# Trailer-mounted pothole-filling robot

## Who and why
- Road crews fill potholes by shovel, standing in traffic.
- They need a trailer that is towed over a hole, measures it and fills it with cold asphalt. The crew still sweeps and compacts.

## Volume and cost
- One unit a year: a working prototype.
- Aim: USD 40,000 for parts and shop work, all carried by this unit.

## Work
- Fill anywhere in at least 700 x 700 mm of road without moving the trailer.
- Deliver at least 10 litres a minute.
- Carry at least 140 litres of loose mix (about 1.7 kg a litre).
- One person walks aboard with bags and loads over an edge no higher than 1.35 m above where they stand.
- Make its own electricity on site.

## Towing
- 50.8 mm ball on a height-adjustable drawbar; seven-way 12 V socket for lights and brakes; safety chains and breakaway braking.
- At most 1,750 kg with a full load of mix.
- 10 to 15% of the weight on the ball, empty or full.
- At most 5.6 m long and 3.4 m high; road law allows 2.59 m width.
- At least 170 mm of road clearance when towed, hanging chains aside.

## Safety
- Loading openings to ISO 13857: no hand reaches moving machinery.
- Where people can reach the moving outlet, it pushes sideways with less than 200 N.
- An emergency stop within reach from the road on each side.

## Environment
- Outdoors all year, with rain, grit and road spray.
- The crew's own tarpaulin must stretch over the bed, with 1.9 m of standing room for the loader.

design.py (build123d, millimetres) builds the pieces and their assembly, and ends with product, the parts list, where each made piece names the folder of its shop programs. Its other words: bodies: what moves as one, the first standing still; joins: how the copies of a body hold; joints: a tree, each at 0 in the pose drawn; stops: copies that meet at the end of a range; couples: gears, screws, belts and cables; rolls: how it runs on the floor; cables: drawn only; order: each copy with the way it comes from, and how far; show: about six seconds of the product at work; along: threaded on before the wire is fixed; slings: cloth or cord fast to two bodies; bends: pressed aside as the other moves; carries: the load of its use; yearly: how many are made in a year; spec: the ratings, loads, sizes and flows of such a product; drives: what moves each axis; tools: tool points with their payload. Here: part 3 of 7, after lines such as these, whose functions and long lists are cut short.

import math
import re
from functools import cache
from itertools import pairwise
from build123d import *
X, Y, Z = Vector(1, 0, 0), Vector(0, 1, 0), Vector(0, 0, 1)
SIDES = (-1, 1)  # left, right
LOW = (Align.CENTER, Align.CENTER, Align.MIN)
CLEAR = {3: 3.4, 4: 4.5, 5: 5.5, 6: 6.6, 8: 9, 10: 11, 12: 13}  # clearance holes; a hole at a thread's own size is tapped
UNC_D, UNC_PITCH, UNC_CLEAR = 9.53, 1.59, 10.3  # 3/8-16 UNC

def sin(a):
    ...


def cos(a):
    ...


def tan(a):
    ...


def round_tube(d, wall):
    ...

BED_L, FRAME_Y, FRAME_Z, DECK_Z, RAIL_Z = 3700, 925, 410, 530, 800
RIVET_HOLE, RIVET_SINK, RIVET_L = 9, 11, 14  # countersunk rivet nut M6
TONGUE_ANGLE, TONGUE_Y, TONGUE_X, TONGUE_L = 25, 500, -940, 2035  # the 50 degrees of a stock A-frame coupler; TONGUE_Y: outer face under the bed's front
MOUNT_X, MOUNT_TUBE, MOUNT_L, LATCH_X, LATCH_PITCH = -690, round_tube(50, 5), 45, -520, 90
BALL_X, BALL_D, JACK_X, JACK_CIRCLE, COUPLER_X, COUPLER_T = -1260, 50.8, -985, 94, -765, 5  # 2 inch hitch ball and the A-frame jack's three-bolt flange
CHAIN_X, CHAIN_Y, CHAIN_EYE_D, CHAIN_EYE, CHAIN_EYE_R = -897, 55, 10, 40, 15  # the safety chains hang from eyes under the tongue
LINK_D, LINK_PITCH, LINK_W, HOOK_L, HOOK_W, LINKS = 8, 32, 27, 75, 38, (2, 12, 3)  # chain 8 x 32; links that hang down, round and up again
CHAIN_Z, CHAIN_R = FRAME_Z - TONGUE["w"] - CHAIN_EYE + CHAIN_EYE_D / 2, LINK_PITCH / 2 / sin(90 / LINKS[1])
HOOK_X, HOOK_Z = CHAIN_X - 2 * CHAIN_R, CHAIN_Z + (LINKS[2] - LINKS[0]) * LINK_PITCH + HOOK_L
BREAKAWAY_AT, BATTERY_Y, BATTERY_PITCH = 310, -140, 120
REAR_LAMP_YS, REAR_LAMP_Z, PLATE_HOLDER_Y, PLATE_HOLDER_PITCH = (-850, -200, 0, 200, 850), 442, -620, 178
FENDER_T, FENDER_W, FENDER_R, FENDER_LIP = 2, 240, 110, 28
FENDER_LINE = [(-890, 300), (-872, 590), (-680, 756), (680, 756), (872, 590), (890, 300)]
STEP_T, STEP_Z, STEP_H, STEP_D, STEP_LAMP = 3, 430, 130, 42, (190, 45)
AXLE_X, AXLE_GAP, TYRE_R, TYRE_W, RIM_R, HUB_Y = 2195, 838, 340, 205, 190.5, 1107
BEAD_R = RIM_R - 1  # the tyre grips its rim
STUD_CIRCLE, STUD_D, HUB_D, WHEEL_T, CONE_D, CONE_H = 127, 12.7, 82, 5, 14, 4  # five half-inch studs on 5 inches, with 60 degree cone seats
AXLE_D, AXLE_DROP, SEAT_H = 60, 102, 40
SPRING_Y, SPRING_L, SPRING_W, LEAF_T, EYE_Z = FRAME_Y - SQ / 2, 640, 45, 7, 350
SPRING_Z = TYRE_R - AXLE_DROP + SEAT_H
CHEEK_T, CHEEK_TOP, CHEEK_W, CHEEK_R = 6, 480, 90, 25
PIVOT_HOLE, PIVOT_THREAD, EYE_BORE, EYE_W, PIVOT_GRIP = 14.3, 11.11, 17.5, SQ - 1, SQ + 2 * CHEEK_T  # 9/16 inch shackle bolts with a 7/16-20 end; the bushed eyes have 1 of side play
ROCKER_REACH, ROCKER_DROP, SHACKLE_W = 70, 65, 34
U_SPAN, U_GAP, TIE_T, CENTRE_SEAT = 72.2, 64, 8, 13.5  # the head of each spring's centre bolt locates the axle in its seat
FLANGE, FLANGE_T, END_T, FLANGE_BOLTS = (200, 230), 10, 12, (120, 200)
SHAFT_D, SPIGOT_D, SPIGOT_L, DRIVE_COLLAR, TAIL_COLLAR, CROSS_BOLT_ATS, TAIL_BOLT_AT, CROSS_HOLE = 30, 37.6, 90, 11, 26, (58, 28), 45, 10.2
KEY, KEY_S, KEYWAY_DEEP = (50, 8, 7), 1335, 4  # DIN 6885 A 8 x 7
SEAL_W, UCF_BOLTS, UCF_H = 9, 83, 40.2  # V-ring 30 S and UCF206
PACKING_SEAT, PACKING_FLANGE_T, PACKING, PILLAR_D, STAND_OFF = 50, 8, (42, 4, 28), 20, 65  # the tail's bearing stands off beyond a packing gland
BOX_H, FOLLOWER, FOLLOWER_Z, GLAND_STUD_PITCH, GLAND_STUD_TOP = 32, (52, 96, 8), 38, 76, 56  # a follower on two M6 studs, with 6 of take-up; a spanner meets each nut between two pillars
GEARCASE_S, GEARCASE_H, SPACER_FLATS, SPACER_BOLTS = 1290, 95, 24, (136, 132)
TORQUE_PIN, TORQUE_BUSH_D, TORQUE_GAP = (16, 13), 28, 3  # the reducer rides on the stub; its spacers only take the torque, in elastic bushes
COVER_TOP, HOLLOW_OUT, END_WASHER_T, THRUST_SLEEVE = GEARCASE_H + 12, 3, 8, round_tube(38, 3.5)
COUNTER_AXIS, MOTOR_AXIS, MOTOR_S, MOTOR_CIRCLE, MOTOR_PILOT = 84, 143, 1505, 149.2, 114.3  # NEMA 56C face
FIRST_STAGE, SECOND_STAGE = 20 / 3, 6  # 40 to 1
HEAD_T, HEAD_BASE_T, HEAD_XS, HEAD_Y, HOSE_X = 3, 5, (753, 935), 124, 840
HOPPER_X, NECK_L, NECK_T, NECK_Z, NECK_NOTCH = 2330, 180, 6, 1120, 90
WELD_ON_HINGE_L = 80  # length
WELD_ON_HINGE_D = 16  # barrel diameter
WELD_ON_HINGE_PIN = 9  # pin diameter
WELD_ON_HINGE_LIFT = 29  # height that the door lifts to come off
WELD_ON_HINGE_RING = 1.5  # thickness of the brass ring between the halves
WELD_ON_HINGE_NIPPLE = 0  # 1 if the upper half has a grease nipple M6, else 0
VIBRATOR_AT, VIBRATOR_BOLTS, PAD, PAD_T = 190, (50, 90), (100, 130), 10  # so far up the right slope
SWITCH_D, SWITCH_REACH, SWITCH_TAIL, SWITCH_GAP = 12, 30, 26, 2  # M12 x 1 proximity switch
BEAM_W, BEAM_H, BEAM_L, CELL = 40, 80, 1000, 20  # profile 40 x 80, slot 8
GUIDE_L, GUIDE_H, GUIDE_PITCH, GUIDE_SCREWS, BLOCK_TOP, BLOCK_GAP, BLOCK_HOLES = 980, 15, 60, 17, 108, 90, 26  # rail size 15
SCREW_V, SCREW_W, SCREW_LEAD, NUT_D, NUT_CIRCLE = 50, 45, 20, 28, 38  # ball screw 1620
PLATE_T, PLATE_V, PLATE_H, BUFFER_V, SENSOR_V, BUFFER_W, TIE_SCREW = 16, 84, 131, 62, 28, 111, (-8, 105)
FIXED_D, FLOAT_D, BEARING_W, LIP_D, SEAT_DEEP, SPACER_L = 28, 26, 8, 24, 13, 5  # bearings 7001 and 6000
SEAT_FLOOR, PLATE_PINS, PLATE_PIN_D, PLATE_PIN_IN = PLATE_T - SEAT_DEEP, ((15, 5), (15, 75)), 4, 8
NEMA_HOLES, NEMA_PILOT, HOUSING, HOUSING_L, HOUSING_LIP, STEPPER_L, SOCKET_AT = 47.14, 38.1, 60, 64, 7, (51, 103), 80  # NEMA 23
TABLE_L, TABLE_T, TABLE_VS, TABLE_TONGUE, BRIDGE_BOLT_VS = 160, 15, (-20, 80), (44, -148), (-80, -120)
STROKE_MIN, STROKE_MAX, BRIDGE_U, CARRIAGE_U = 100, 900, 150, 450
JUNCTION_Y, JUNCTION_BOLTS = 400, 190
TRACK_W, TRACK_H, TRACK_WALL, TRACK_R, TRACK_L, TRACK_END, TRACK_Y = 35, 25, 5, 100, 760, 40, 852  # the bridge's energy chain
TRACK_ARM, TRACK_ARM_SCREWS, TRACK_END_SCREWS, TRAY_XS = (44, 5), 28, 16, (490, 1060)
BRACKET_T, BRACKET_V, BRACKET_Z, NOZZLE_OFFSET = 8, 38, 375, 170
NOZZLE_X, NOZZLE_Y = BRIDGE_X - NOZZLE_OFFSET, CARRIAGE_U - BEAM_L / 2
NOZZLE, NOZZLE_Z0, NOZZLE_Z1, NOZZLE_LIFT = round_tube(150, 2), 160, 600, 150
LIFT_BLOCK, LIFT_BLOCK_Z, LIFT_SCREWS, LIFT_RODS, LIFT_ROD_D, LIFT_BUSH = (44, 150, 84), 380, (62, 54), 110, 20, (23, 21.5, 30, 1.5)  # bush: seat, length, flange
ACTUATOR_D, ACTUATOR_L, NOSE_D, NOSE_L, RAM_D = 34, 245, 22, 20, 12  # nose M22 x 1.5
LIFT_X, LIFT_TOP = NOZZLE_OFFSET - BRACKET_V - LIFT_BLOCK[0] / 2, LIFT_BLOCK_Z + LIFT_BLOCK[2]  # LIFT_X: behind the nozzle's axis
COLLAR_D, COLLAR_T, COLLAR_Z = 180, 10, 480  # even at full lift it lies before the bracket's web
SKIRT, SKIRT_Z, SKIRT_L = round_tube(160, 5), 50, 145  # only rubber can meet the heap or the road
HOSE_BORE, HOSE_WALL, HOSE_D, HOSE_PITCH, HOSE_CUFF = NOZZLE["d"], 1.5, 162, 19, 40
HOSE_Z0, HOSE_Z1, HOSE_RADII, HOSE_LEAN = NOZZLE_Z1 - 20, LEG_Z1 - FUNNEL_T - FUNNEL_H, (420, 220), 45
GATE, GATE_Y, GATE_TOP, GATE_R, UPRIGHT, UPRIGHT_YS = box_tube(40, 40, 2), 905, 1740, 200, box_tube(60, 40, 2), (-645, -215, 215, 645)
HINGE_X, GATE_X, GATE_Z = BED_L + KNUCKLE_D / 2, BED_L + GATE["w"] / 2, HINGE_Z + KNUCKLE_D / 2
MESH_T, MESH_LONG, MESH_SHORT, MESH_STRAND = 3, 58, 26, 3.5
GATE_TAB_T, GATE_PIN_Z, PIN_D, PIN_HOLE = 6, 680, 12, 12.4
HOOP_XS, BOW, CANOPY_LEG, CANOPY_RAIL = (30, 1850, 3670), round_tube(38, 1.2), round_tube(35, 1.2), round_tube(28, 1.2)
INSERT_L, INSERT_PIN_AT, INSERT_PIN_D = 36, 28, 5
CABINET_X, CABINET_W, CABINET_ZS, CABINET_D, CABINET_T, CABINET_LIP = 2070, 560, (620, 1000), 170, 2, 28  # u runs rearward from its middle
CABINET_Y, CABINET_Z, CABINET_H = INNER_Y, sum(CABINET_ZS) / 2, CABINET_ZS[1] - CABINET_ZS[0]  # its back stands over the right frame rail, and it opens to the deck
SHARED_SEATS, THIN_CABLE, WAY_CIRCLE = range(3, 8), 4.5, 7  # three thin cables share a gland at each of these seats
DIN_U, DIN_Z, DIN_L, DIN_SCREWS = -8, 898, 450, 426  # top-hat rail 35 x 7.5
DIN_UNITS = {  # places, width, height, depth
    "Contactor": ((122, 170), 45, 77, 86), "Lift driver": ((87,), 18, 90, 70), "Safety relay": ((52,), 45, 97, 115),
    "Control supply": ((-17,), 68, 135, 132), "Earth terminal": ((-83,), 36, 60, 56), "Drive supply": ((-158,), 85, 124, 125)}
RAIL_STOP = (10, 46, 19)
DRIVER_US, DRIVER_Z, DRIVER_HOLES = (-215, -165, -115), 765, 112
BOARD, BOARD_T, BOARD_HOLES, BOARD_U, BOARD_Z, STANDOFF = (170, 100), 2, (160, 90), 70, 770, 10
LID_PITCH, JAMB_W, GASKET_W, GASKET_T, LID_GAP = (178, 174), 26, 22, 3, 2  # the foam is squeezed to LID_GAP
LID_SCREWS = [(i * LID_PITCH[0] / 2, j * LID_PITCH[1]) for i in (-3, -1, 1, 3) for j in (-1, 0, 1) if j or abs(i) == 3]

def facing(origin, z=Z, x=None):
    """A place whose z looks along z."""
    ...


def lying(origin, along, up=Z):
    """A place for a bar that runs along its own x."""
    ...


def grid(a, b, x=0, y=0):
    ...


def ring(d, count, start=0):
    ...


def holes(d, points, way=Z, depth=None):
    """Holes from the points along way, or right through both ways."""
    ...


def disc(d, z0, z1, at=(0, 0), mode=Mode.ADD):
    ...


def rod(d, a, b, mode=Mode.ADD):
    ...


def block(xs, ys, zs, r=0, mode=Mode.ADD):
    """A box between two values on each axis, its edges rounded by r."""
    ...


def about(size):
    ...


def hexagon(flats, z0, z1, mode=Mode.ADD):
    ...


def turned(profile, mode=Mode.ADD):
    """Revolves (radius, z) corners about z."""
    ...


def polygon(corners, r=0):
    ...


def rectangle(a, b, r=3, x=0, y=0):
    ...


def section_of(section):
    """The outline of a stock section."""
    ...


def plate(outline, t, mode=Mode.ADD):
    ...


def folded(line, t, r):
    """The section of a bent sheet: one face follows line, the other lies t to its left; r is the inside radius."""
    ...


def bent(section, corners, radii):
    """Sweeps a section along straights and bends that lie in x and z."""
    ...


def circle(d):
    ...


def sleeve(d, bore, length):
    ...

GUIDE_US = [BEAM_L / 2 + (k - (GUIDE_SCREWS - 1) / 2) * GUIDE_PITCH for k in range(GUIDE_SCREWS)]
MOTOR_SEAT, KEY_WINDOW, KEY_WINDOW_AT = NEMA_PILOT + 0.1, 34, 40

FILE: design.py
@cache
def make_rivet_nut():
    """Its head lies flush with z = 0; drawn before its collar is set."""
    r = RIVET_HOLE / 2
    with BuildPart() as nut:
        turned([(3.6, 0), (RIVET_SINK / 2, 0), (r, r - RIVET_SINK / 2), (r, -RIVET_L), (3, -RIVET_L), (3, 6.5 - RIVET_L), (3.6, 6.5 - RIVET_L)])
    return nut.part


@cache
def make_cap_nut():
    with BuildPart() as nut:
        hexagon(14, 0, 6.5)
        holes(8, [(0, 0)])
    return nut.part


@cache
def make_fixed_inner_ring():
    return sleeve(17.1, 12, BEARING_W)


@cache
def make_fixed_outer_ring():
    return sleeve(FIXED_D, 17.3, BEARING_W)


@cache
def make_floating_inner_ring():
    return sleeve(15.1, 10, BEARING_W)


@cache
def make_floating_outer_ring():
    return sleeve(FLOAT_D, 15.3, BEARING_W)


@cache
def make_lock_pin():
    with BuildPart() as pin:
        turned([(0, -112), (PIN_D / 2 - 2, -112), (PIN_D / 2, -108), (PIN_D / 2, 0), (8.5, 0), (8.5, 3), (0, 3)])
        block((-4, 4), (-3, 3), (3, 9))
        with Locations(facing((0, 0, 21), X)):
            Torus(15, 1.5)
        with Locations((0, PIN_D / 2 - 1.8, -101.8)):
            Sphere(2.5)  # the sprung ball
    return pin.part


@cache
def make_gate_pin():
    with BuildPart() as pin:
        turned([(0, -88), (PIN_D / 2 - 2, -88), (PIN_D / 2, -84), (PIN_D / 2, 0), (8.5, 0), (8.5, 3), (0, 3)])  # its sprung ball is left off
        block((-4, 4), (-3, 3), (3, 9))
        with Locations(facing((0, 0, 21), X)):
            Torus(15, 1.5)
    return pin.part


# ---------------------------------------------------------------- bought: trailer parts

@cache
def make_fender():
    """Tread plate with a turned-down outer lip; y runs outward from the top rail."""
    with BuildPart() as fender:
        line = FENDER_LINE[::-1]
        extrude(Plane.XZ * folded(line, FENDER_T, FENDER_R), amount=FENDER_W, dir=Y)
        extrude(Plane.XZ.offset(-FENDER_W) * folded(line, FENDER_LIP, FENDER_R + FENDER_T - FENDER_LIP), amount=FENDER_T, dir=-Y)
        lugs = []
        for (x0, z0), (x1, z1) in pairwise(FENDER_LINE):
            run = Vector(x1 - x0, 0, z1 - z0)
            panel, rows = lying((x0, 0, z0), run, run.cross(Y)), int((run.length - 110) / 36)
            lugs += [panel * Pos(run.length / 2 + (i - rows / 2) * 36, 30 + j * 36) * Rot(0, 0, 45 + 90 * (i + j)) for i in range(rows + 1) for j in range(6)]
        extrude([lug * polygon([(-15, 0), (0, -3.5), (15, 0), (0, 3.5)]).face() for lug in lugs if abs(lug.position.Z - STEP_Z) > 18], amount=1.2)
    return fender.part


JACK_BOLTS, JACK_COLLAR, JACK_FLANGE_T = ring(JACK_CIRCLE, 3, 180), 7, 5
JACK_FIXINGS = [(JACK_X + x, y) for x, y in JACK_BOLTS]


@cache
def make_coupler():
    """z = 0 lies on the tongue."""
    half, nose = TONGUE_Y + COUPLER_X * tan(TONGUE_ANGLE) + 0.3, BALL_D / 2 + 7
    waist = (nose - TONGUE_Y - 0.3) / tan(TONGUE_ANGLE)
    with BuildPart() as coupler:
        for grow, top, mode in ((COUPLER_T, COUPLER_T, Mode.ADD), (0, 0, Mode.SUBTRACT)):
            side = [(BALL_X, nose + grow), (waist, nose + grow), (COUPLER_X, half + grow)]
            extrude(Plane.XY.offset(top) * polygon(side + [(x, -y) for x, y in side[::-1]]), amount=70 + top, dir=-Z, mode=mode)
        disc(2 * (nose + COUPLER_T), -70, COUPLER_T, (BALL_X, 0))
        with Locations((BALL_X, 0, -25)):
            Sphere(nose + 4)
            Sphere(BALL_D / 2 + 0.3, mode=Mode.SUBTRACT)
        disc(BALL_D + 0.6, -70, -25, (BALL_X, 0), Mode.SUBTRACT)
        block((BALL_X + 55, BALL_X + 85), about(30), (COUPLER_T, 35), 2)
        block((BALL_X + 60, BALL_X + 190), about(24), (28, 38), 3)
        holes(51, [(JACK_X, 0)])
        for bolt in JACK_FIXINGS:
            disc(16, -JACK_COLLAR, 0, bolt)
        holes(UNC_D, [(*bolt, -JACK_COLLAR) for bolt in JACK_FIXINGS], Z, JACK_COLLAR + COUPLER_T)
        ends = [(HOOK_X, s * (CHAIN_Y + 20), HOOK_Z - FRAME_Z - CHAIN_EYE_D / 2) for s in SIDES]
        rod(CHAIN_EYE_D, *ends)  # unhitched, the chains' hooks hang on this
        with Locations(*ends):
            Sphere(CHAIN_EYE_D - 2)
    return coupler.part


def chain_link(a, b, wide, turn):
    """A link whose inside reaches from a to b; at turn = 0 it stands across the trailer."""
    with BuildSketch() as loop:
        SlotOverall((b - a).length + LINK_D, wide - LINK_D)
    path = loop.sketch.face().outer_wire()
    with BuildPart() as link:
        sweep(Plane(path @ 0, z_dir=path % 0) * circle(LINK_D), path=path)
    return lying((a + b) / 2, b - a, Y) * Rot(turn + 90, 0, 0) * link.part


@cache
def make_safety_chain():
    """It hangs from z = 0 in a loop; its links are drawn fast to each other, and its latched hook as a last link."""
    down, around, up = LINKS
    joints = [Vector(0, 0, -k * LINK_PITCH) for k in range(down)]
    joints += [Vector(CHAIN_R * (cos(180 * k / around) - 1), 0, -down * LINK_PITCH - CHAIN_R * sin(180 * k / around)) for k in range(around + 1)]
    joints += [joints[-1] + Z * rise for rise in (*range(LINK_PITCH, (up + 1) * LINK_PITCH, LINK_PITCH), up * LINK_PITCH + HOOK_L)]
    with BuildPart() as chain:
        for k, (a, b) in enumerate(pairwise(joints)):
            bite, hook = (b - a).normalized() * 0.5, k == sum(LINKS)
            add(chain_link(a + bite * (k > 0), b - bite * (not hook), HOOK_W if hook else LINK_W, 90 * (k % 2)))
    return chain.part

JACK_TRAVEL = 340


@cache
def make_jack_leg():
    with BuildPart() as jack:
        disc(43, -190, JACK_TRAVEL - 140)
        disc(45.6, JACK_TRAVEL - 140, JACK_TRAVEL - 130)
    return jack.part


@cache
def make_jack():
    with BuildPart() as jack:
        disc(50, -150, 330)
        plate(polygon(ring(JACK_CIRCLE + 48, 3, 180), 12), JACK_FLANGE_T)
        disc(43.4, -150, -140, mode=Mode.SUBTRACT)
        disc(46, -140, JACK_TRAVEL - 130, mode=Mode.SUBTRACT)
        holes(UNC_CLEAR, JACK_BOLTS)
        bent(circle(12), [(0, 330), (0, 365), (-140, 365), (-140, 440)], 15)
    return jack.part


@cache
def make_tongue_latch():
    with BuildPart() as latch:
        plate(rectangle(LATCH_PITCH + 24, 56, 6), 4)
        holes(CLEAR[6], [(s * LATCH_PITCH / 2, 0) for s in SIDES])
        block((-32, 34), (-24, 28), (4, 48), 5)
        block((5, 32), (24, 44), (6, 34), 3)
        rod(10, (20, 10, 40), (70, -15, 115))
        rod(20, (62, -11, 103), (88, -24, 142))
    return latch.part


@cache
def make_breakaway_battery():
    with BuildPart() as battery:
        block(about(96), (-80, 45), (0, 72), 5)
        block(about(BATTERY_PITCH + 22), about(24), (0, 4))
        for y in (-50, -15, 20):
            block(about(60), (y - 4, y + 4), (72, 74))
        holes(CLEAR[6], [(s * BATTERY_PITCH / 2, 0) for s in SIDES])
    return battery.part


@cache
def make_breakaway_switch():
    with BuildPart() as switch:
        plate(rectangle(120, 30, 12, -42), 3)
        block((-100, -22), about(36), (3, 30), 2)
        rod(14, (-100, 0, 16), (-112, 0, 16))
        holes(CLEAR[6], [(0, 0)])
    return switch.part


@cache
def make_trailer_plug():
    """Seven-way plug for lights and brakes; unhitched, it lies in the left channel of the tongue."""
    with BuildPart() as plug:
        rod(38, (0, 0, 20), (-45, 0, 20))
        block((0, 65), about(42), (0, 42), 6)
        rod(18, (65, 0, 20), (90, 0, 20))
    return plug.part


def lamp(d):
    with BuildPart() as lens:
        turned([(0, -16), (3, -16), (3, 0), (d / 2 + 3, 0), (d / 2 + 3, 6), (d / 2, 6), (d / 2 - 2, 16), (d / 2 - 9, 22), (0, 24)])
    return lens.part


@cache
def make_marker_lamp():
    return lamp(62)


@cache
def make_tail_lamp():
    return lamp(80)


@cache
def make_rear_lamp():
    return lamp(50)


@cache
def make_plate_holder():
    """It takes a 12 x 6 inch number plate under its lamp."""
    with BuildPart() as holder:
        plate(rectangle(320, 190, 10, y=-80), 4)
        block(about(90), about(28), (4, 30), 4)
        holes(CLEAR[6], ring(PLATE_HOLDER_PITCH, 2))
    return holder.part


@cache
def make_leaf_spring():
    """z = 0 sits on the axle's seat."""
    half, top, eye = SPRING_L / 2, 4 * LEAF_T, EYE_Z - SPRING_Z
    climb = (eye - 8 - top) / (half - 100)
    steps = [(x, top + (x - 100) * climb - k * LEAF_T) for k, (x0, x1) in enumerate(pairwise((half, 265, 210, 155, 100)), 1) for x in (x0, x1)]
    right = [*steps[::-1], (half, eye - 8), (100, top)]
    with BuildPart() as spring:
        extrude(Plane.XZ * polygon(right + [(-x, z) for x, z in right[::-1]]), amount=SPRING_W / 2, both=True)
        for s in SIDES:
            rod(32, (s * half, -EYE_W / 2, eye), (s * half, EYE_W / 2, eye))
        holes(EYE_BORE, [(s * half, 0, eye) for s in SIDES], Y)
        holes(CLEAR[8], [(0, 0)])
    return spring.part


ROCKER_EYES = [(0, 0), (-ROCKER_REACH, -ROCKER_DROP), (ROCKER_REACH, -ROCKER_DROP)]


@cache
def make_equaliser():
    with BuildPart() as rocker:
        extrude(polygon([(0, 22), (-ROCKER_REACH - 10, 10 - ROCKER_DROP), (-ROCKER_REACH, -ROCKER_DROP - 14), (0, -45), (ROCKER_REACH, -ROCKER_DROP - 14), (ROCKER_REACH + 10, 10 - ROCKER_DROP)]), amount=12, both=True)
        for eye in ROCKER_EYES:
            disc(36, *about(EYE_W), eye)
        holes(EYE_BORE, ROCKER_EYES)
    return rocker.part


@cache
def make_eye_bush():
    return sleeve(EYE_BORE, PIVOT_HOLE + 0.1, EYE_W)


PIVOT_END, PIVOT_NUT_H = 15, 11.5


@cache
def make_spring_bolt():
    """Its knurl bites into the outer plate, the eye turns on its plain shank, and the nut is drawn against its shoulder."""
    knurl, shank, end = (PIVOT_HOLE + 0.04) / 2, (PIVOT_HOLE - 0.1) / 2, PIVOT_THREAD / 2
    with BuildPart() as bolt:
        turned([(0, 0), (knurl, 0), (knurl, 1 - CHEEK_T), (shank, -CHEEK_T), (shank, -PIVOT_GRIP), (end, -PIVOT_GRIP), (end, -PIVOT_GRIP - PIVOT_END), (0, -PIVOT_GRIP - PIVOT_END)])
        hexagon(20.6, 0, 9)
        turned([(0, 9), (4, 9), (4, 13), (2.2, 15), (3.2, 18), (2, 20), (0, 20)])  # grease nipple
    return bolt.part


@cache
def make_spring_nut():
    with BuildPart() as nut:
        hexagon(17.5, 0, PIVOT_NUT_H)
        holes(PIVOT_THREAD, [(0, 0)])
    return nut.part


@cache
def make_u_bolt():
    top = SEAT_H + 4 * LEAF_T + TIE_T + 19
    with BuildPart() as bolt:
        with BuildLine(Plane.XZ) as path:
            Line((-U_SPAN / 2, top), (-U_SPAN / 2, 0))
            ThreePointArc((-U_SPAN / 2, 0), (0, -U_SPAN / 2), (U_SPAN / 2, 0))
            Line((U_SPAN / 2, 0), (U_SPAN / 2, top))
        sweep(Pos(-U_SPAN / 2, 0, top) * circle(12), path=path.wire())
    return bolt.part


@cache
def make_axle():
    """A drop axle with its brakes; it runs along z, and -y is down."""
    with BuildPart() as axle:
        disc(AXLE_D, 115 - HUB_Y, HUB_Y - 115, (0, -AXLE_DROP))
        disc(AXLE_D - 10, 145 - HUB_Y, HUB_Y - 145, (0, -AXLE_DROP), Mode.SUBTRACT)
        for s in SIDES:
            block(about(50), (15 - AXLE_DROP, SEAT_H - AXLE_DROP), (s * SPRING_Y - 24, s * SPRING_Y + 24))
            holes(CENTRE_SEAT, [(0, SEAT_H - AXLE_DROP, s * SPRING_Y)], -Y, 8.5)
            with BuildSketch(Plane.XY.offset(s * (HUB_Y - 120))):
                with Locations((0, -AXLE_DROP / 2)):
                    SlotCenterToCenter(AXLE_DROP, 68, rotation=90)
            extrude(amount=18, both=True)
            turned([(r, s * (HUB_Y + z)) for r, z in ((0, -102), (30, -102), (30, -92), (140, -92), (140, -86), (126, -86), (126, -30), (118, -30), (118, -86),
                                                      (24, -86), (24, -60), (16, -60), (16, 40), (21, 40), (21, 52), (0, 52))])  # backing plate, shoes, spindle, nut
    return axle.part


@cache
def make_hub():
    """Hub, drum, studs and dust cap; the wheel seats on z = 0."""
    with BuildPart() as hub:
        turned([(16.1, -59.9), (38, -59.9), (42, -16), (127, -16), (127, -84), (135, -84), (135, -12), (88, -8), (88, 0), (HUB_D / 2, 0), (HUB_D / 2 - 2, 40), (27, 42),
                (26, 82), (21, 88), (0, 88), (0, 84), (23, 80), (23, 39.9), (16.1, 39.9)])
        for stud in ring(STUD_CIRCLE, 5):
            disc(STUD_D, 0, 26, stud)
    return hub.part


def wheel_cone(top):
    """The 60 degree cone that centres a wheel; z = 0 is the wheel's face."""
    return [(0, -CONE_H), (CONE_D / 2, -CONE_H), (CONE_D / 2 + (CONE_H + top) * tan(30), top), (0, top)]


@cache
def make_rim():
    with BuildPart() as rim:
        turned([(RIM_R + 17, -72), (RIM_R + 17, -68), (RIM_R + 2, -65), (RIM_R, -63), (RIM_R, -40), (172, -30), (172, 30), (RIM_R, 42), (RIM_R, 63), (RIM_R + 2, 65), (RIM_R + 17, 68), (RIM_R + 17, 74),
                (RIM_R + 12, 74), (RIM_R - 3, 67), (RIM_R - 3, 44), (169, 32), (169, 12), (160, 12), (108, 24), (96, 18), (86, 5), (42, 5), (42, 0), (89, 0), (99, 15), (109, 20), (160, 8),
                (169, 4), (169, -32), (RIM_R - 3, -42), (RIM_R - 3, -67), (RIM_R + 12, -72)])
        holes(36, ring(270, 8))
        with Locations(*[(*stud, WHEEL_T) for stud in ring(STUD_CIRCLE, 5)]):
            CounterSinkHole(CONE_D / 2, CONE_D / 2 + CONE_H * tan(30), counter_sink_angle=60)
    return rim.part


@cache
def make_tyre():
    w = TYRE_W / 2
    with BuildPart() as tyre:
        with BuildSketch(Plane.XZ):
            with BuildLine():
                for s in SIDES:
                    Polyline((RIM_R + 22, s * 55), (BEAD_R, s * 50), (BEAD_R, s * 62), (RIM_R + 2, s * 65), (RIM_R + 17, s * 68), (RIM_R + 19, s * 78))
                    ThreePointArc((RIM_R + 19, s * 78), (270, s * w), (TYRE_R - 14, s * 88))
                    ThreePointArc((TYRE_R - 14, s * 88), (TYRE_R - 4, s * 79), (TYRE_R, s * 66))
                    ThreePointArc((RIM_R + 22, s * 55), (270, s * (w - 9)), (TYRE_R - 18, s * 70))
                Line((TYRE_R, -66), (TYRE_R, 66))
                Line((TYRE_R - 18, -70), (TYRE_R - 18, 70))
            make_face()
            with Locations(*[(TYRE_R, z) for z in (-50, -17, 17, 50)]):
                Rectangle(14, 7, mode=Mode.SUBTRACT)
        revolve(axis=Axis.Z)
        with Locations(*[Rot(0, 0, k * 7.5 + s * 2) * Pos(TYRE_R, 0, s * 80) * Rot(0, s * -22, 0) for k in range(48) for s in SIDES]):
            Box(22, 6, 44, mode=Mode.SUBTRACT)  # the shoulders' notches
    return tyre.part


@cache
def make_wheel_nut():
    with BuildPart() as nut:
        turned(wheel_cone(1))
        hexagon(20.6, 1, 18)
        turned([(0, 18), (10, 18), (9, 24), (4, 27), (0, 27)])
        holes(STUD_D, [(0, 0, 23)], -Z, 23 + CONE_H)
    return nut.part


@cache
def make_spare_bolt():
    with BuildPart() as bolt:
        turned(wheel_cone(1))
        hexagon(20.6, 1, 12)
        disc(12, -20, 0)
    return bolt.part


@cache
def make_gate_mesh():
    half, high, r = GATE_Y - 12, GATE_TOP - 12 - GATE_Z - 20, GATE_R + 8
    a, b = MESH_LONG / 2 - MESH_STRAND * 1.2, MESH_SHORT / 2 - MESH_STRAND * 0.55
    with BuildSketch() as outline:
        Rectangle(2 * half, high, align=(Align.CENTER, Align.MIN))
        fillet(outline.vertices().group_by(Axis.Y)[-1], r)
    eyes = [(i * MESH_LONG / 2, j * MESH_SHORT / 2 + 16) for i in range(-29, 30) for j in range(int((high - 32) / MESH_SHORT * 2) + 1) if (i + j) % 2]
    eyes = [(x, y) for x, y in eyes if math.hypot(max(abs(x) - half + r, 0), max(y - high + r, 0)) < r - a - 3]
    with BuildPart() as mesh:
        plate(Face(outline.face().outer_wire(), [Wire.make_polygon([(x - a, y), (x, y - b), (x + a, y), (x, y + b)]) for x, y in eyes]), MESH_T)
    return mesh.part


# ---------------------------------------------------------------- bought: auger drive

@cache
def make_bearing_housing():
    with BuildPart() as housing:
        plate(rectangle(108, 108, 12.5), 14)
        turned([(0, 14), (39.5, 14), (36.8, 31), (0, 31)])
        rod(7, (0, 0, 23), (0, -46, 23))  # grease nipple
        turned([(0, 0), (28, 0), (28, 8.5), (31, 8.5), (31, 27.5), (28, 27.5), (28, 31), (0, 31)], Mode.SUBTRACT)
        holes(12, grid(UCF_BOLTS, UCF_BOLTS))
    return housing.part


@cache
def make_bearing_outer_ring():
    with BuildPart() as outer:
        turned([(19.9, 8.5), (31, 8.5), (31, 27.5), (19.9, 27.5)])
    return outer.part


GRUB_Z, GRUB_R = 35.2, SHAFT_D / 2 + 6


@cache
def make_bearing_inner_ring():
    with BuildPart() as inner:
        turned([(SHAFT_D / 2, 2.1), (19.85, 2.1), (19.85, UCF_H), (SHAFT_D / 2, UCF_H)])
        for way in (Y, -X):
            holes(6, [(0, 0, GRUB_Z)], way, GRUB_R)
    return inner.part


@cache
def make_shaft_seal():
    """A V-ring: it grips the stub against its collar, and its lip presses on the head plate."""
    bore = SHAFT_D / 2 - 0.3
    with BuildPart() as seal:
        turned([(bore, 0), (18.5, 0), (18.5, 5), (16.5, 5.6), (21, SEAL_W - 0.4), (20.5, SEAL_W + 0.3), (bore, 6)])
    return seal.part


GLAND_STUDS = ring(GLAND_STUD_PITCH, 2, 90)


@cache
def make_packing_gland():
    """Its spigot lies in the tail plate, and its two studs draw the follower in."""
    d, z0, _ = PACKING
    with BuildPart() as gland:
        plate(rectangle(108, 108, 12.5), PACKING_FLANGE_T)
        disc(PACKING_SEAT - 0.04, -4, BOX_H)
        for stud in GLAND_STUDS:
            disc(6, PACKING_FLANGE_T, GLAND_STUD_TOP, stud)
        holes(SHAFT_D + 0.6, [(0, 0)])
        disc(d, z0, BOX_H, mode=Mode.SUBTRACT)
        holes(CLEAR[10], grid(UCF_BOLTS, UCF_BOLTS))
    return gland.part


@cache
def make_gland_follower():
    """It squeezes the packing by a tenth of its length. Drawn back to the bearing, it leaves room to lay new rings in."""
    (d, z0, z1), (wide, long, t) = PACKING, FOLLOWER
    with BuildPart() as follower:
        with BuildSketch(Plane.XY.offset(FOLLOWER_Z)):
            SlotOverall(long, wide, rotation=90)
        extrude(amount=t)
        disc(d - 0.2, z1 - (z1 - z0) / 10, FOLLOWER_Z)
        holes(SHAFT_D + 0.6, [(0, 0)])
        holes(CLEAR[6], GLAND_STUDS)
    return follower.part


@cache
def make_packing():
    d, z0, z1 = PACKING
    with BuildPart() as rings:
        turned([(SHAFT_D / 2 - 0.2, z0), (d / 2, z0), (d / 2, z1), (SHAFT_D / 2 - 0.2, z1)])  # it presses on the stub
    return rings.part


@cache
def make_torque_bush():
    return sleeve(TORQUE_BUSH_D + 0.3, TORQUE_PIN[0] - 0.3, END_T)


@cache
def make_shaft_key():
    with BuildPart() as key:
        with BuildSketch():
            SlotOverall(*KEY[:2])
        extrude(amount=KEY[2])
    return key.part


ADAPTER_TOP = MOTOR_S - GEARCASE_S
GEAR_BEARINGS = {  # axis, bore, outside, width, where they lie
    "Output bearing": (0, 45, 68, 12, (3, 92)), "Countershaft bearing": (COUNTER_AXIS, 15, 32, 9, (6, 90)), "Input bearing": (MOTOR_AXIS, 20, 42, 12, (110, 145))}
BIG_GEAR = 2 * COUNTER_AXIS * SECOND_STAGE / (SECOND_STAGE + 1)
MID_GEAR = 2 * (MOTOR_AXIS - COUNTER_AXIS) * FIRST_STAGE / (FIRST_STAGE + 1)


@cache
def make_gearcase():
    """z = 0 is its mounting face, the output runs on the z axis."""
    body = [(-82, -82), (150, -82), (205, -42), (205, 42), (150, 82), (-82, 82)]
    with BuildPart() as case:
        plate(polygon(body, 9), GEARCASE_H)
        extrude(Plane.XZ * polygon([(135, 0), (206, 0), (206, 60)]), amount=90, both=True, mode=Mode.SUBTRACT)
        extrude(Plane.XY.offset(GEARCASE_H) * polygon([(-60, -62), (45, -91), (175, -91), (216, -45), (216, 45), (175, 91), (45, 91), (-60, 62)], 14), amount=COVER_TOP - GEARCASE_H, dir=Z)
        for bolt in ((55, -78), (55, 78), (185, -62), (185, 62)):
            extrude(Pos(*bolt, COVER_TOP) * polygon(ring(17, 6)), amount=8, dir=Z)
        rod(20, (60, -82, 45), (60, -88, 45))  # the oil plug
        holes(11, [(-82, y, z) for y in (-62, 62) for z in (42, 80)], X, 4)
        for d, z0, z1, t in ((BIG_GEAR + 6, 17, 52, 0), (60, 15, 92, 0), (34, 15, 90, COUNTER_AXIS), (MID_GEAR + 6, 56, 88, COUNTER_AXIS), (24, 56, COVER_TOP, MOTOR_AXIS),
                             (45.4, 0, COVER_TOP, 0), (54, COVER_TOP - 2, COVER_TOP, 0), (55, COVER_TOP - 2, COVER_TOP - 1, 0)):
            disc(d, z0, z1, (t, 0), Mode.SUBTRACT)
        for t, _, d, width, heights in GEAR_BEARINGS.values():
            for z in heights:
                disc(d, z, z + width, (t, 0), Mode.SUBTRACT)
        holes(10, grid(*SPACER_BOLTS), Z, 20)
    return case.part


@cache
def make_motor_adapter():
    """The reducer's ribbed input bell, at the gearcase's heights."""
    flange = ADAPTER_TOP - 12
    _, _, seat, width, heights = GEAR_BEARINGS["Input bearing"]
    with BuildPart() as bell:
        turned([(12, COVER_TOP), (66, COVER_TOP), (57, COVER_TOP + 10), (54, flange), (82.5, flange), (82.5, ADAPTER_TOP), (MOTOR_PILOT / 2, ADAPTER_TOP),
                (MOTOR_PILOT / 2, ADAPTER_TOP - 4), (45, ADAPTER_TOP - 4), (45, 160), (12, 160)])
        with PolarLocations(58, 4):
            with Locations((0, 0, COVER_TOP)):
                Box(12, 6, flange - COVER_TOP, align=LOW)
        for z in heights:
            disc(seat, z, z + width, mode=Mode.SUBTRACT)
        holes(UNC_CLEAR, [(*p, flange) for p in ring(MOTOR_CIRCLE, 4, 45)], Z, 12)
    return bell.part


def gear_bearing(name):
    _, bore, outside, width, _ = GEAR_BEARINGS[name]
    return sleeve(outside, bore + 0.1, width)


@cache
def make_output_bearing():
    return gear_bearing("Output bearing")


@cache
def make_countershaft_bearing():
    return gear_bearing("Countershaft bearing")


@cache
def make_input_bearing():
    return gear_bearing("Input bearing")


@cache
def make_output_gear():
    """The hollow shaft and its wheel; the reducer's wheels are drawn at their pitch circles."""
    with BuildPart() as gear:
        turned([(SHAFT_D / 2 + 0.02, -HOLLOW_OUT), (22.5, -HOLLOW_OUT), (22.5, 15.1), (26, 15.1), (26, 20), (BIG_GEAR / 2 - 0.2, 20), (BIG_GEAR / 2 - 0.2, 49), (26, 49), (26, 91.9), (22.5, 91.9),
                (22.5, COVER_TOP), (SHAFT_D / 2 + 0.02, COVER_TOP)])
        block((0, SHAFT_D / 2 + 3.3), about(KEY[1] + 0.04), (-HOLLOW_OUT, COVER_TOP), mode=Mode.SUBTRACT)
    return gear.part


@cache
def make_countershaft():
    pinion = COUNTER_AXIS - BIG_GEAR / 2 - 0.2
    with BuildPart() as shaft:
        turned([(0, 6.5), (7.5, 6.5), (7.5, 15.1), (pinion, 15.1), (pinion, 60), (MID_GEAR / 2 - 0.2, 60), (MID_GEAR / 2 - 0.2, 84), (10, 84), (10, 89.9), (7.5, 89.9), (7.5, 98.5), (0, 98.5)])
    return shaft.part


@cache
def make_input_pinion():
    pinion = MOTOR_AXIS - COUNTER_AXIS - MID_GEAR / 2 - 0.2
    with BuildPart() as shaft:
        turned([(0, 58), (pinion, 58), (pinion, 100), (10, 100), (10, 122.1), (11.5, 122.1), (11.5, 144.9), (10, 144.9), (10, 162), (18, 162), (18, 207), (8, 207), (8, 165), (0, 165)])
        block((0, 10.3), about(5), (165, 207), mode=Mode.SUBTRACT)
    return shaft.part


@cache
def make_shaft_cap():
    with BuildPart() as cap:
        turned([(25, 0), (26.9, 0), (27.4, 0.7), (27.4, 1), (27, 1), (27, 24), (23, 28), (0, 28), (0, 26), (22, 26), (25, 23)])
    return cap.part


@cache
def make_motor_frame():
    """z = 0 is the flange's face; the terminal box stands toward +y. The 5/8 inch shaft is drawn 16."""
    with BuildPart() as frame:
        turned([(0, -3), (MOTOR_PILOT / 2, -3), (MOTOR_PILOT / 2, 0), (82.5, 0), (82.5, 12), (66, 14), (70, 34), (64, 36), (64, 170), (50, 182), (0, 182)])
        with PolarLocations(68, 32):
            with Locations((0, 0, 36)):
                Box(14, 3.5, 118, align=LOW)
        for lug in ring(MOTOR_CIRCLE, 4, 45):
            disc(16, 12, 36, lug)
        block(about(84), (55, 112), (42, 126), 4)
        block(about(94), (104, 128), (37, 131), 6)
        rod(24, (-42, 92, 62), (-62, 92, 62))  # the cable's gland
        turned([(0, -3), (10.1, -3), (10.1, 22), (60, 30), (60, 165), (10.1, 172), (10.1, 182), (0, 182)], Mode.SUBTRACT)
        holes(UNC_D, ring(MOTOR_CIRCLE, 4, 45), Z, 18)
    return frame.part


@cache
def make_motor_cowl():
    with BuildPart() as cowl:
        for d, top, r, mode in ((160, 232, 18, Mode.ADD), (150, 229, 15, Mode.SUBTRACT)):
            bowl = Solid.make_cylinder(d / 2, top - 148, Plane.XY.offset(148))
            add(bowl.fillet(r, bowl.edges().group_by(Axis.Z)[-1]), mode=mode)
        with Locations(*[(x, y, 230) for x in range(-48, 49, 12) for y in range(-48, 49, 12) if 18 < math.hypot(x, y) < 56]):
            Box(9, 9, 6, mode=Mode.SUBTRACT)  # the fan's grille
        for x, y in ring(2, 4, 45):
            rod(8, (78 * x, 78 * y, 160), (82 * x, 82 * y, 160))
    return cowl.part


@cache
def make_motor_stator():
    with BuildPart() as stator:
        turned([(36, 55), (40, 55), (40, 38), (55, 38), (55, 55), (60, 55), (60, 140), (55, 140), (55, 157), (40, 157), (40, 140), (36, 140)])
    return stator.part


@cache
def make_motor_rotor():
    with BuildPart() as rotor:
        turned([(0, -48), (8, -48), (8, -4), (10, -4), (10, 55), (35.6, 55), (35.6, 140), (10, 140), (10, 188), (20, 188), (20, 214), (0, 214)])
        block((0, 10), about(5), (-44, -12))  # its key
        with PolarLocations(41, 8):
            with Locations((0, 0, 190)):
                Box(46, 2, 24, align=LOW)  # the fan
    return rotor.part


DOOR_SWITCH_REACH = NECK_T - 1


def proximity_switch(reach):
    """Its nut bears on z = 0, and its face looks along -z."""
    with BuildPart() as switch:
        disc(SWITCH_D, -reach, SWITCH_REACH + SWITCH_TAIL - reach)
        hexagon(17, 0, 4)
    return switch.part


@cache
def make_proximity_switch():
    return proximity_switch(SWITCH_REACH)


@cache
def make_door_switch():
    return proximity_switch(DOOR_SWITCH_REACH)


def weld_on_hinge_helper(side):
    """Half a barrel with its rounded end; side -1 is the lower half."""
    long = (WELD_ON_HINGE_L - WELD_ON_HINGE_RING) / 2
    with BuildPart() as half:
        with Locations(Location((0, side * (WELD_ON_HINGE_L - long) / 2, WELD_ON_HINGE_D / 2), (90, 0, 0))):
            Cylinder(WELD_ON_HINGE_D / 2, long)
        fillet(half.edges().filter_by(GeomType.CIRCLE).sort_by(lambda e: side * e.center().Y)[-1], WELD_ON_HINGE_D * 0.36)
    return half.part


def make_weld_on_hinge_lower_half():
    with BuildPart() as half:
        add(weld_on_hinge_helper(-1))
        with Locations(Location((0, (WELD_ON_HINGE_LIFT - WELD_ON_HINGE_RING) / 2, WELD_ON_HINGE_D / 2), (90, 0, 0))):
            Cylinder(WELD_ON_HINGE_PIN / 2, WELD_ON_HINGE_LIFT + WELD_ON_HINGE_RING)
        chamfer(half.edges().filter_by(GeomType.CIRCLE).sort_by(Axis.Y)[-1], WELD_ON_HINGE_PIN * 0.15)
    return half.part


def make_weld_on_hinge_upper_half():
    with BuildPart() as half:
        add(weld_on_hinge_helper(1))
        with Locations(Location((0, WELD_ON_HINGE_LIFT / 2, WELD_ON_HINGE_D / 2), (90, 0, 0))):
            Cylinder(WELD_ON_HINGE_PIN / 2 + 0.1, WELD_ON_HINGE_LIFT + 2, mode=Mode.SUBTRACT)
        if WELD_ON_HINGE_NIPPLE:
            with Locations((0, WELD_ON_HINGE_L / 4, WELD_ON_HINGE_D - 0.5)):
                Cylinder(3.8, 3.5, align=(Align.CENTER, Align.CENTER, Align.MIN))
                Cylinder(2.2, 8, align=(Align.CENTER, Align.CENTER, Align.MIN))
                with Locations((0, 0, 7)):
                    Cylinder(3.2, 2.5, align=(Align.CENTER, Align.CENTER, Align.MIN))
                Cylinder(1, 20, mode=Mode.SUBTRACT)  # the grease's way to the pin
    return half.part


def make_weld_on_hinge_ring():
    with BuildPart() as ring:
        with Locations(Location((0, 0, WELD_ON_HINGE_D / 2), (90, 0, 0))):
            Cylinder(WELD_ON_HINGE_D / 2, WELD_ON_HINGE_RING - 0.04)
            Cylinder(WELD_ON_HINGE_PIN / 2 + 0.1, WELD_ON_HINGE_RING, mode=Mode.SUBTRACT)
    return ring.part


@cache
def make_vibrator():
    """Its foot lies on z = 0, and its weights turn about x under the two covers."""
    with BuildPart() as motor:
        plate(rectangle(76, 112, 8), 8)
        block(about(60), about(40), (8, 20))
        rod(70, (-35, 0, 44), (35, 0, 44))
        rod(64, (-75, 0, 44), (75, 0, 44))
        block(about(44), about(44), (70, 94), 3)
        holes(CLEAR[8], grid(*VIBRATOR_BOLTS))
    return motor.part


HOSE_RUN = Vector(HOSE_X - NOZZLE_X, -NOZZLE_Y, 0)


@cache
def make_hose():
    """Ribbed duct, drawn up from the nozzle; the spiral is drawn as rings."""
    upper, lower = HOSE_RADII
    knee, top = NOZZLE_Z1 - HOSE_Z0 + lower * tan(HOSE_LEAN / 2), HOSE_Z1 - HOSE_Z0
    with BuildLine(Plane.XZ) as line:
        FilletPolyline((0, 0), (0, knee), (HOSE_RUN.length, knee + HOSE_RUN.length / tan(HOSE_LEAN)), (HOSE_RUN.length, top), radius=[lower, upper])
    path, plain = line.wire(), HOSE_BORE / 2 + HOSE_WALL
    ribs = [k * HOSE_PITCH for k in range(1, int((path.length - 35) / HOSE_PITCH))]

    def hoop(at, r):
        way = path.tangent_at(at / path.length)
        return Wire.make_circle(r, Plane(path.position_at(at / path.length), x_dir=Y, z_dir=way))

    outside = [hoop(0, plain), *(hoop(at + along, r) for at in ribs for along, r in ((0, plain), (5, HOSE_D / 2), (10, plain))), hoop(path.length, plain)]
    inside = [hoop(at, HOSE_BORE / 2) for at in (0, *ribs, path.length)]
    skins = [face for hoops in (outside, inside) for face in Shell.make_loft(hoops, ruled=True).faces()]
    with BuildPart() as hose:
        add(Solid(Shell(skins + [Face(outside[k], [inside[k]]) for k in (0, -1)])), clean=False)
    return hose.part


@cache
def make_hose_cuff():
    return sleeve(HOSE_BORE + 2 * HOSE_WALL, HOSE_BORE, HOSE_CUFF)


def hose_clamp(d):
    with BuildPart() as clamp:
        plate(section_of(round_tube(d + 1.5, 0.8)), 12)
        block((d / 2 + 0.3, d / 2 + 11), about(22), (0, 12))
        rod(8, (d / 2 + 6, 11, 6), (d / 2 + 6, 19, 6))
    return clamp.part


@cache
def make_hose_clamp():
    return hose_clamp(HOSE_BORE + 2 * HOSE_WALL - 0.4)  # drawn tight into the hose


@cache
def make_nozzle_skirt():
    return sleeve(SKIRT["d"], NOZZLE["d"], SKIRT_L)


@cache
def make_skirt_clamp():
    return hose_clamp(SKIRT["d"] - 2.4)  # drawn tight into the rubber


# ---------------------------------------------------------------- bought: gantry

def guide_section(play):
    w, waist, h = 7.5 + play, 5.5 + play, GUIDE_H
    half = [(w, -play), (w, 0.45 * h), (waist, 0.58 * h), (waist, 0.68 * h), (w, 0.8 * h), (w, h + play)]
    return Plane.YZ * polygon(half + [(-v, z) for v, z in half[::-1]])


@cache
def make_guide_rail():
    with BuildPart() as rail:
        extrude(guide_section(0), amount=GUIDE_L / 2, both=True)
        with Locations(*[(u - BEAM_L / 2, 0, GUIDE_H) for u in GUIDE_US]):
            CounterBoreHole(CLEAR[4] / 2, 3.75, 5.3)
    return rail.part


@cache
def make_guide_block():
    top = BLOCK_TOP - BEAM_H
    with BuildPart() as carriage:
        block(about(39.4), about(34), (4.3, top))
        block(about(61.4), about(33), (4.3, top - 1.2))
        extrude(guide_section(0.1), amount=40, both=True, mode=Mode.SUBTRACT)
        holes(4, [(*p, top) for p in grid(BLOCK_HOLES, BLOCK_HOLES)], -Z, 6)
    return carriage.part


SCREW_BODY, SCREW_THREAD, SCREW_TIP = BEAM_L + SEAT_FLOOR, (-19, -33), -48


@cache
def make_ball_screw():
    """The shoulder that seats on the fixed bearings lies on z = 0; the ball thread is drawn plain."""
    groove = SCREW_BODY + BEARING_W
    with BuildPart() as screw:
        turned([(0, SCREW_TIP), (4.5, SCREW_TIP), (5, SCREW_TIP + 0.5), (5, SCREW_THREAD[1]), (6, SCREW_THREAD[1]), (6, 0), (7.5, 0), (8, 0.5), (8, SCREW_BODY - 0.5), (7.5, SCREW_BODY),
                (5.005, SCREW_BODY), (5.005, groove), (4.8, groove), (4.8, groove + 1.1), (5, groove + 1.1), (5, groove + 2.5), (4.5, groove + 3), (0, groove + 3)])  # 10 m5
    return screw.part


@cache
def make_circlip():
    """DIN 471, 10 x 1; its lugs are left off."""
    with BuildPart() as clip:
        plate(section_of(round_tube(13.2, 1.8)), 1)
        block(about(2.4), (-8, 0), (0, 1), mode=Mode.SUBTRACT)
    return clip.part


@cache
def make_lock_nut():
    """Its locking screw is left off."""
    with BuildPart() as nut:
        plate(rectangle(19, 19, 4), 8)
        holes(12, [(0, 0)])
    return nut.part


@cache
def make_ball_nut():
    with BuildPart() as nut:
        disc(48, -10, 0)
        block(about(48), about(40), (-10, 0), mode=Mode.INTERSECT)
        disc(NUT_D - 0.04, 0, 47)
        holes(16.4, [(0, 0)])
        holes(CLEAR[5], ring(NUT_CIRCLE, 4, 45) + ring(NUT_CIRCLE, 2), -Z, 10)
    return nut.part


@cache
def make_stepper():
    """The flange's face lies on z = 0; brake, encoder and socket are at the back."""
    body, whole = STEPPER_L
    with BuildPart() as motor:
        extrude(rectangle(56.4, 56.4, 4), amount=body, dir=-Z)
        with Locations(*[(x * 1.1, y * 1.1, -5) for x, y in grid(NEMA_HOLES, NEMA_HOLES)]):
            Box(14.4, 14.4, body - 5, align=(Align.CENTER, Align.CENTER, Align.MAX), mode=Mode.SUBTRACT)
        disc(NEMA_PILOT, 0, 1.6)
        disc(50, -whole, -body)
        rod(16, (0, -22, -SOCKET_AT), (0, -40, -SOCKET_AT))
        holes(5.1, grid(NEMA_HOLES, NEMA_HOLES), -Z, 5)
        disc(8.2, -SOCKET_AT, 1.6, mode=Mode.SUBTRACT)
        disc(34.6, 9 - body, -10, mode=Mode.SUBTRACT)
    return motor.part


@cache
def make_stepper_rotor():
    with BuildPart() as rotor:
        turned([(0, 1 - SOCKET_AT), (4, 1 - SOCKET_AT), (4, 10 - STEPPER_L[0]), (17, 10 - STEPPER_L[0]), (17, -11), (4, -11), (4, 20.5), (3.5, 21), (0, 21)])
        block(about(8), (3.5, 5), (6, 21), mode=Mode.SUBTRACT)
    return rotor.part


COUPLING_SCREWS = [(8.6, 3, z) for z in (6, 29)]


@cache
def make_coupling():
    with BuildPart() as coupling:
        turned([(5, 0), (12.5, 0), (12.5, 12), (11, 12), (11, 23), (12.5, 23), (12.5, 35), (4, 35), (4, 17), (5, 17)])
        for x, y, z in COUPLING_SCREWS:
            block((0, 13), about(1), (z - 6, z + 6), mode=Mode.SUBTRACT)  # the slits of its two clamps
            holes(3, [(x, y, z)], Y)
            holes(CLEAR[3], [(x, 0, z)], Y, 12)
            holes(6, [(x, y, z)], Y, 12)
    return coupling.part


@cache
def make_buffer():
    with BuildPart() as buffer:
        turned([(0, -12), (3, -12), (3, 0), (10, 0), (10, 18), (8, 20), (0, 20)])
    return buffer.part


@cache
def make_slot_nut():
    with BuildPart() as nut:
        extrude(Plane.YZ * polygon([(-6.75, 0), (-6.75, -4), (-5, -6.4), (5, -6.4), (6.75, -4), (6.75, 0), (3.9, 0), (3.9, 1.2), (-3.9, 1.2), (-3.9, 0)]), amount=8, both=True)
        holes(8, [(0, 0)])
    return nut.part


@cache
def make_plate_pin():
    """Drawn as it sits, without its slot."""
    return sleeve(PLATE_PIN_D + 0.04, 2.4, PLATE_T + PLATE_PIN_IN)


@cache
def make_window_plug():
    r = KEY_WINDOW / 2 + 0.15
    with BuildPart() as plug:
        turned([(0, 0), (r - 2.5, 0), (r - 2.5, -8), (r - 0.8, -8), (r, -7), (r, 0), (r + 3, 0), (r + 3, 2.5), (0, 2.5)])
    return plug.part


def brush(wide, high):
    """It hangs from a cover's edge at z = 0 and shuts the gap down to the beam; drawn parted round what passes through it."""
    with BuildPart() as strip:
        block(about(BEAM_L - 2), about(8), (-4, 0))
        block(about(BEAM_L - 2), about(3), (BEAM_H - 2 - PLATE_H, -4))
        block(wide, about(3), (-PLATE_H, BLOCK_TOP + high + 1 - PLATE_H), mode=Mode.SUBTRACT)
    return strip.part

@cache
def make_side_brush():
    return brush([BRIDGE_U - BEAM_L / 2 + u for u in about(TABLE_TONGUE[0] + 8)], TABLE_T)


@cache
def make_cross_brush():
    return brush([CARRIAGE_U - BEAM_L / 2 + u for u in about(TABLE_L + 2)], BRACKET_T)


@cache
def make_chain_end():
    with BuildPart() as end:
        block(about(TRACK_END), about(TRACK_W), (0, TRACK_H))
        block(about(TRACK_END), about(TRACK_W - 2 * TRACK_WALL), (TRACK_WALL, TRACK_H - TRACK_WALL), mode=Mode.SUBTRACT)
        holes(5, ring(TRACK_END_SCREWS, 2), Z, TRACK_WALL)
    return end.part


@cache
def make_lift_bush():
    """Its flange lies on z = 0."""
    seat, length, flange, t = LIFT_BUSH
    with BuildPart() as bush:
        disc(seat + 0.04, t - length, 0)
        disc(flange, 0, t)
        holes(LIFT_ROD_D + 0.08, [(0, 0)])
    return bush.part


RAM_FOOT, RAM_TOP, RAM_STUD = -NOZZLE_LIFT - 15, COLLAR_Z - LIFT_TOP + NOSE_L, 22  # from the actuator's shoulder


@cache
def make_lift_actuator():
    """Its shoulder lies on z = 0; motor, gears and screw are not drawn."""
    with BuildPart() as actuator:
        disc(ACTUATOR_D, -ACTUATOR_L, 0)
        disc(NOSE_D, 0, NOSE_L)
        disc(RAM_D + 0.2, RAM_FOOT, NOSE_L, mode=Mode.SUBTRACT)
        disc(20.4, RAM_FOOT, RAM_FOOT + NOZZLE_LIFT + 10, mode=Mode.SUBTRACT)
    return actuator.part


@cache
def make_lift_ram():
    with BuildPart() as ram:
        disc(20, RAM_FOOT, RAM_FOOT + 10)
        disc(RAM_D, RAM_FOOT, RAM_TOP)
        disc(8, RAM_TOP, RAM_TOP + RAM_STUD)
    return ram.part


@cache
def make_junction_box():
    with BuildPart() as junction:
        block(about(74), about(160), (0, 38), 4)
        block((-34, -6), about(JUNCTION_BOLTS + 22), (0, 5))
        holes(CLEAR[8], [(-CELL, s * JUNCTION_BOLTS / 2) for s in SIDES])
    return junction.part


# ---------------------------------------------------------------- bought: canopy fittings, controls, supply

def tube_fitting(sockets):
    """It slides on a leg along z and takes a rail's end along x; its set screws are left off."""
    with BuildPart() as fitting:
        disc(42, -32, 32)
        for s in sockets:
            rod(35, (0, 0, 0), (s * 60, 0, 0))
            rod(CANOPY_RAIL["d"], (s * BOW["d"] / 2, 0, 0), (s * 60, 0, 0), Mode.SUBTRACT)
        holes(CANOPY_LEG["d"], [(0, 0)])
    return fitting.part


@cache
def make_tee_clamp():
    return tube_fitting([1])


@cache
def make_cross_clamp():
    return tube_fitting(SIDES)


@cache
def make_rail_insert():
    with BuildPart() as insert:
        disc(CANOPY_RAIL["d"] - 2 * CANOPY_RAIL["wall"] - 0.4, 0, INSERT_L)
        holes(8, [(0, 0)], Z, 22)
        holes(INSERT_PIN_D, [(0, 0, INSERT_PIN_AT)], X)
    return insert.part


@cache
def make_insert_pin():
    """Drawn as it sits, without its slot."""
    return sleeve(INSERT_PIN_D + 0.04, 3, CANOPY_RAIL["d"])


@cache
def make_eye_bolt():
    with BuildPart() as bolt:
        disc(6, -48, 0)
        disc(13, 0, 5)
        with Locations(facing((0, 0, 21), Y)):
            Torus(15, 3)
    return bolt.part


@cache
def make_din_rail():
    with BuildPart() as rail:
        half = [(12.5, 1), (12.5, 7.5), (17.5, 7.5), (17.5, 6.5), (13.5, 6.5), (13.5, 0)]
        extrude(Plane.YZ * polygon(half + [(-y, z) for y, z in half[::-1]]), amount=DIN_L / 2, both=True)
        holes(CLEAR[4], [(s * DIN_SCREWS / 2, 0) for s in SIDES])
    return rail.part


def din_foot(w, h, d):
    """A block that hooks over the top-hat rail."""
    block(about(w), about(h), (2, d))
    block(about(w), about(35.2), (6.4, 7.5), mode=Mode.SUBTRACT)
    block(about(w), about(34), (2, 6.4), mode=Mode.SUBTRACT)


@cache
def make_rail_stop():
    with BuildPart() as stop:
        din_foot(*RAIL_STOP)
        holes(3, [(0, 0)])  # its screw bears on the rail's floor
    return stop.part


def din_unit(name):
    """A device on the rail, with a row of terminals above and below."""
    _, w, h, d = DIN_UNITS[name]
    with BuildPart() as unit:
        din_foot(w, h, d - 18)
        block(about(w), about(h - 36), (d - 18, d))
        holes(5, [((k - (w // 12 - 1) / 2) * 11, s * (h / 2 - 9), d - 18) for k in range(w // 12) for s in SIDES], -Z, 4)
    return unit.part


@cache
def make_lift_driver():
    return din_unit("Lift driver")


@cache
def make_contactor():
    return din_unit("Contactor")


@cache
def make_safety_relay():
    return din_unit("Safety relay")


@cache
def make_control_supply():
    return din_unit("Control supply")


@cache
def make_earth_terminal():
    return din_unit("Earth terminal")


@cache
def make_drive_supply():
    return din_unit("Drive supply")


@cache
def make_stepper_driver():
    with BuildPart() as driver:
        block(about(34), about(DRIVER_HOLES + 10), (0, 4))
        block(about(34), about(100), (4, 70))
        for y in (-32, 0, 32):
            block((-2, 12), (y - 14, y + 14), (70, 80))  # plugs: motor and supply, encoder, step and direction
        holes(CLEAR[4], [(0, s * DRIVER_HOLES / 2) for s in SIDES])
    return driver.part


@cache
def make_standoff():
    with BuildPart() as standoff:
        hexagon(5.5, 0, STANDOFF)
        disc(3, -6, 0)
        holes(3, [(0, 0, STANDOFF)], -Z, 6)
    return standoff.part


@cache
def make_lid_nut():
    with BuildPart() as nut:
        hexagon(10, 0, 10)
        holes(5, [(0, 0)], Z, 8)
    return nut.part


@cache
def make_lid_gasket():
    wide, high = CABINET_W - 2 * CABINET_T, CABINET_H - 4 * CABINET_T
    with BuildPart() as gasket:
        plate(rectangle(wide, high, 0), GASKET_T)
        plate(rectangle(wide - 2 * GASKET_W, high - 2 * GASKET_W, 0), GASKET_T, Mode.SUBTRACT)
        holes(9.4, LID_SCREWS)
    return gasket.part


@cache
def make_lid_spacer():
    return sleeve(9, 5.3, LID_GAP)


STUD_FLANGE_T, LUG_TIP = 1, (26, 0, 3.4)


@cache
def make_earth_stud():
    with BuildPart() as stud:
        turned([(0, 0), (6.5, 0), (6.5, STUD_FLANGE_T), (3, STUD_FLANGE_T), (3, 12), (0, 12)])
    return stud.part


@cache
def make_earth_lug():
    with BuildPart() as lug:
        disc(14, 0, 1)
        block((0, 15), about(5), (0, 1))
        rod(6.7, (13, 0, LUG_TIP[2]), LUG_TIP)
        holes(6.4, [(0, 0)])
    return lug.part


GLAND_WAYS = ring(WAY_CIRCLE, 3, 90)
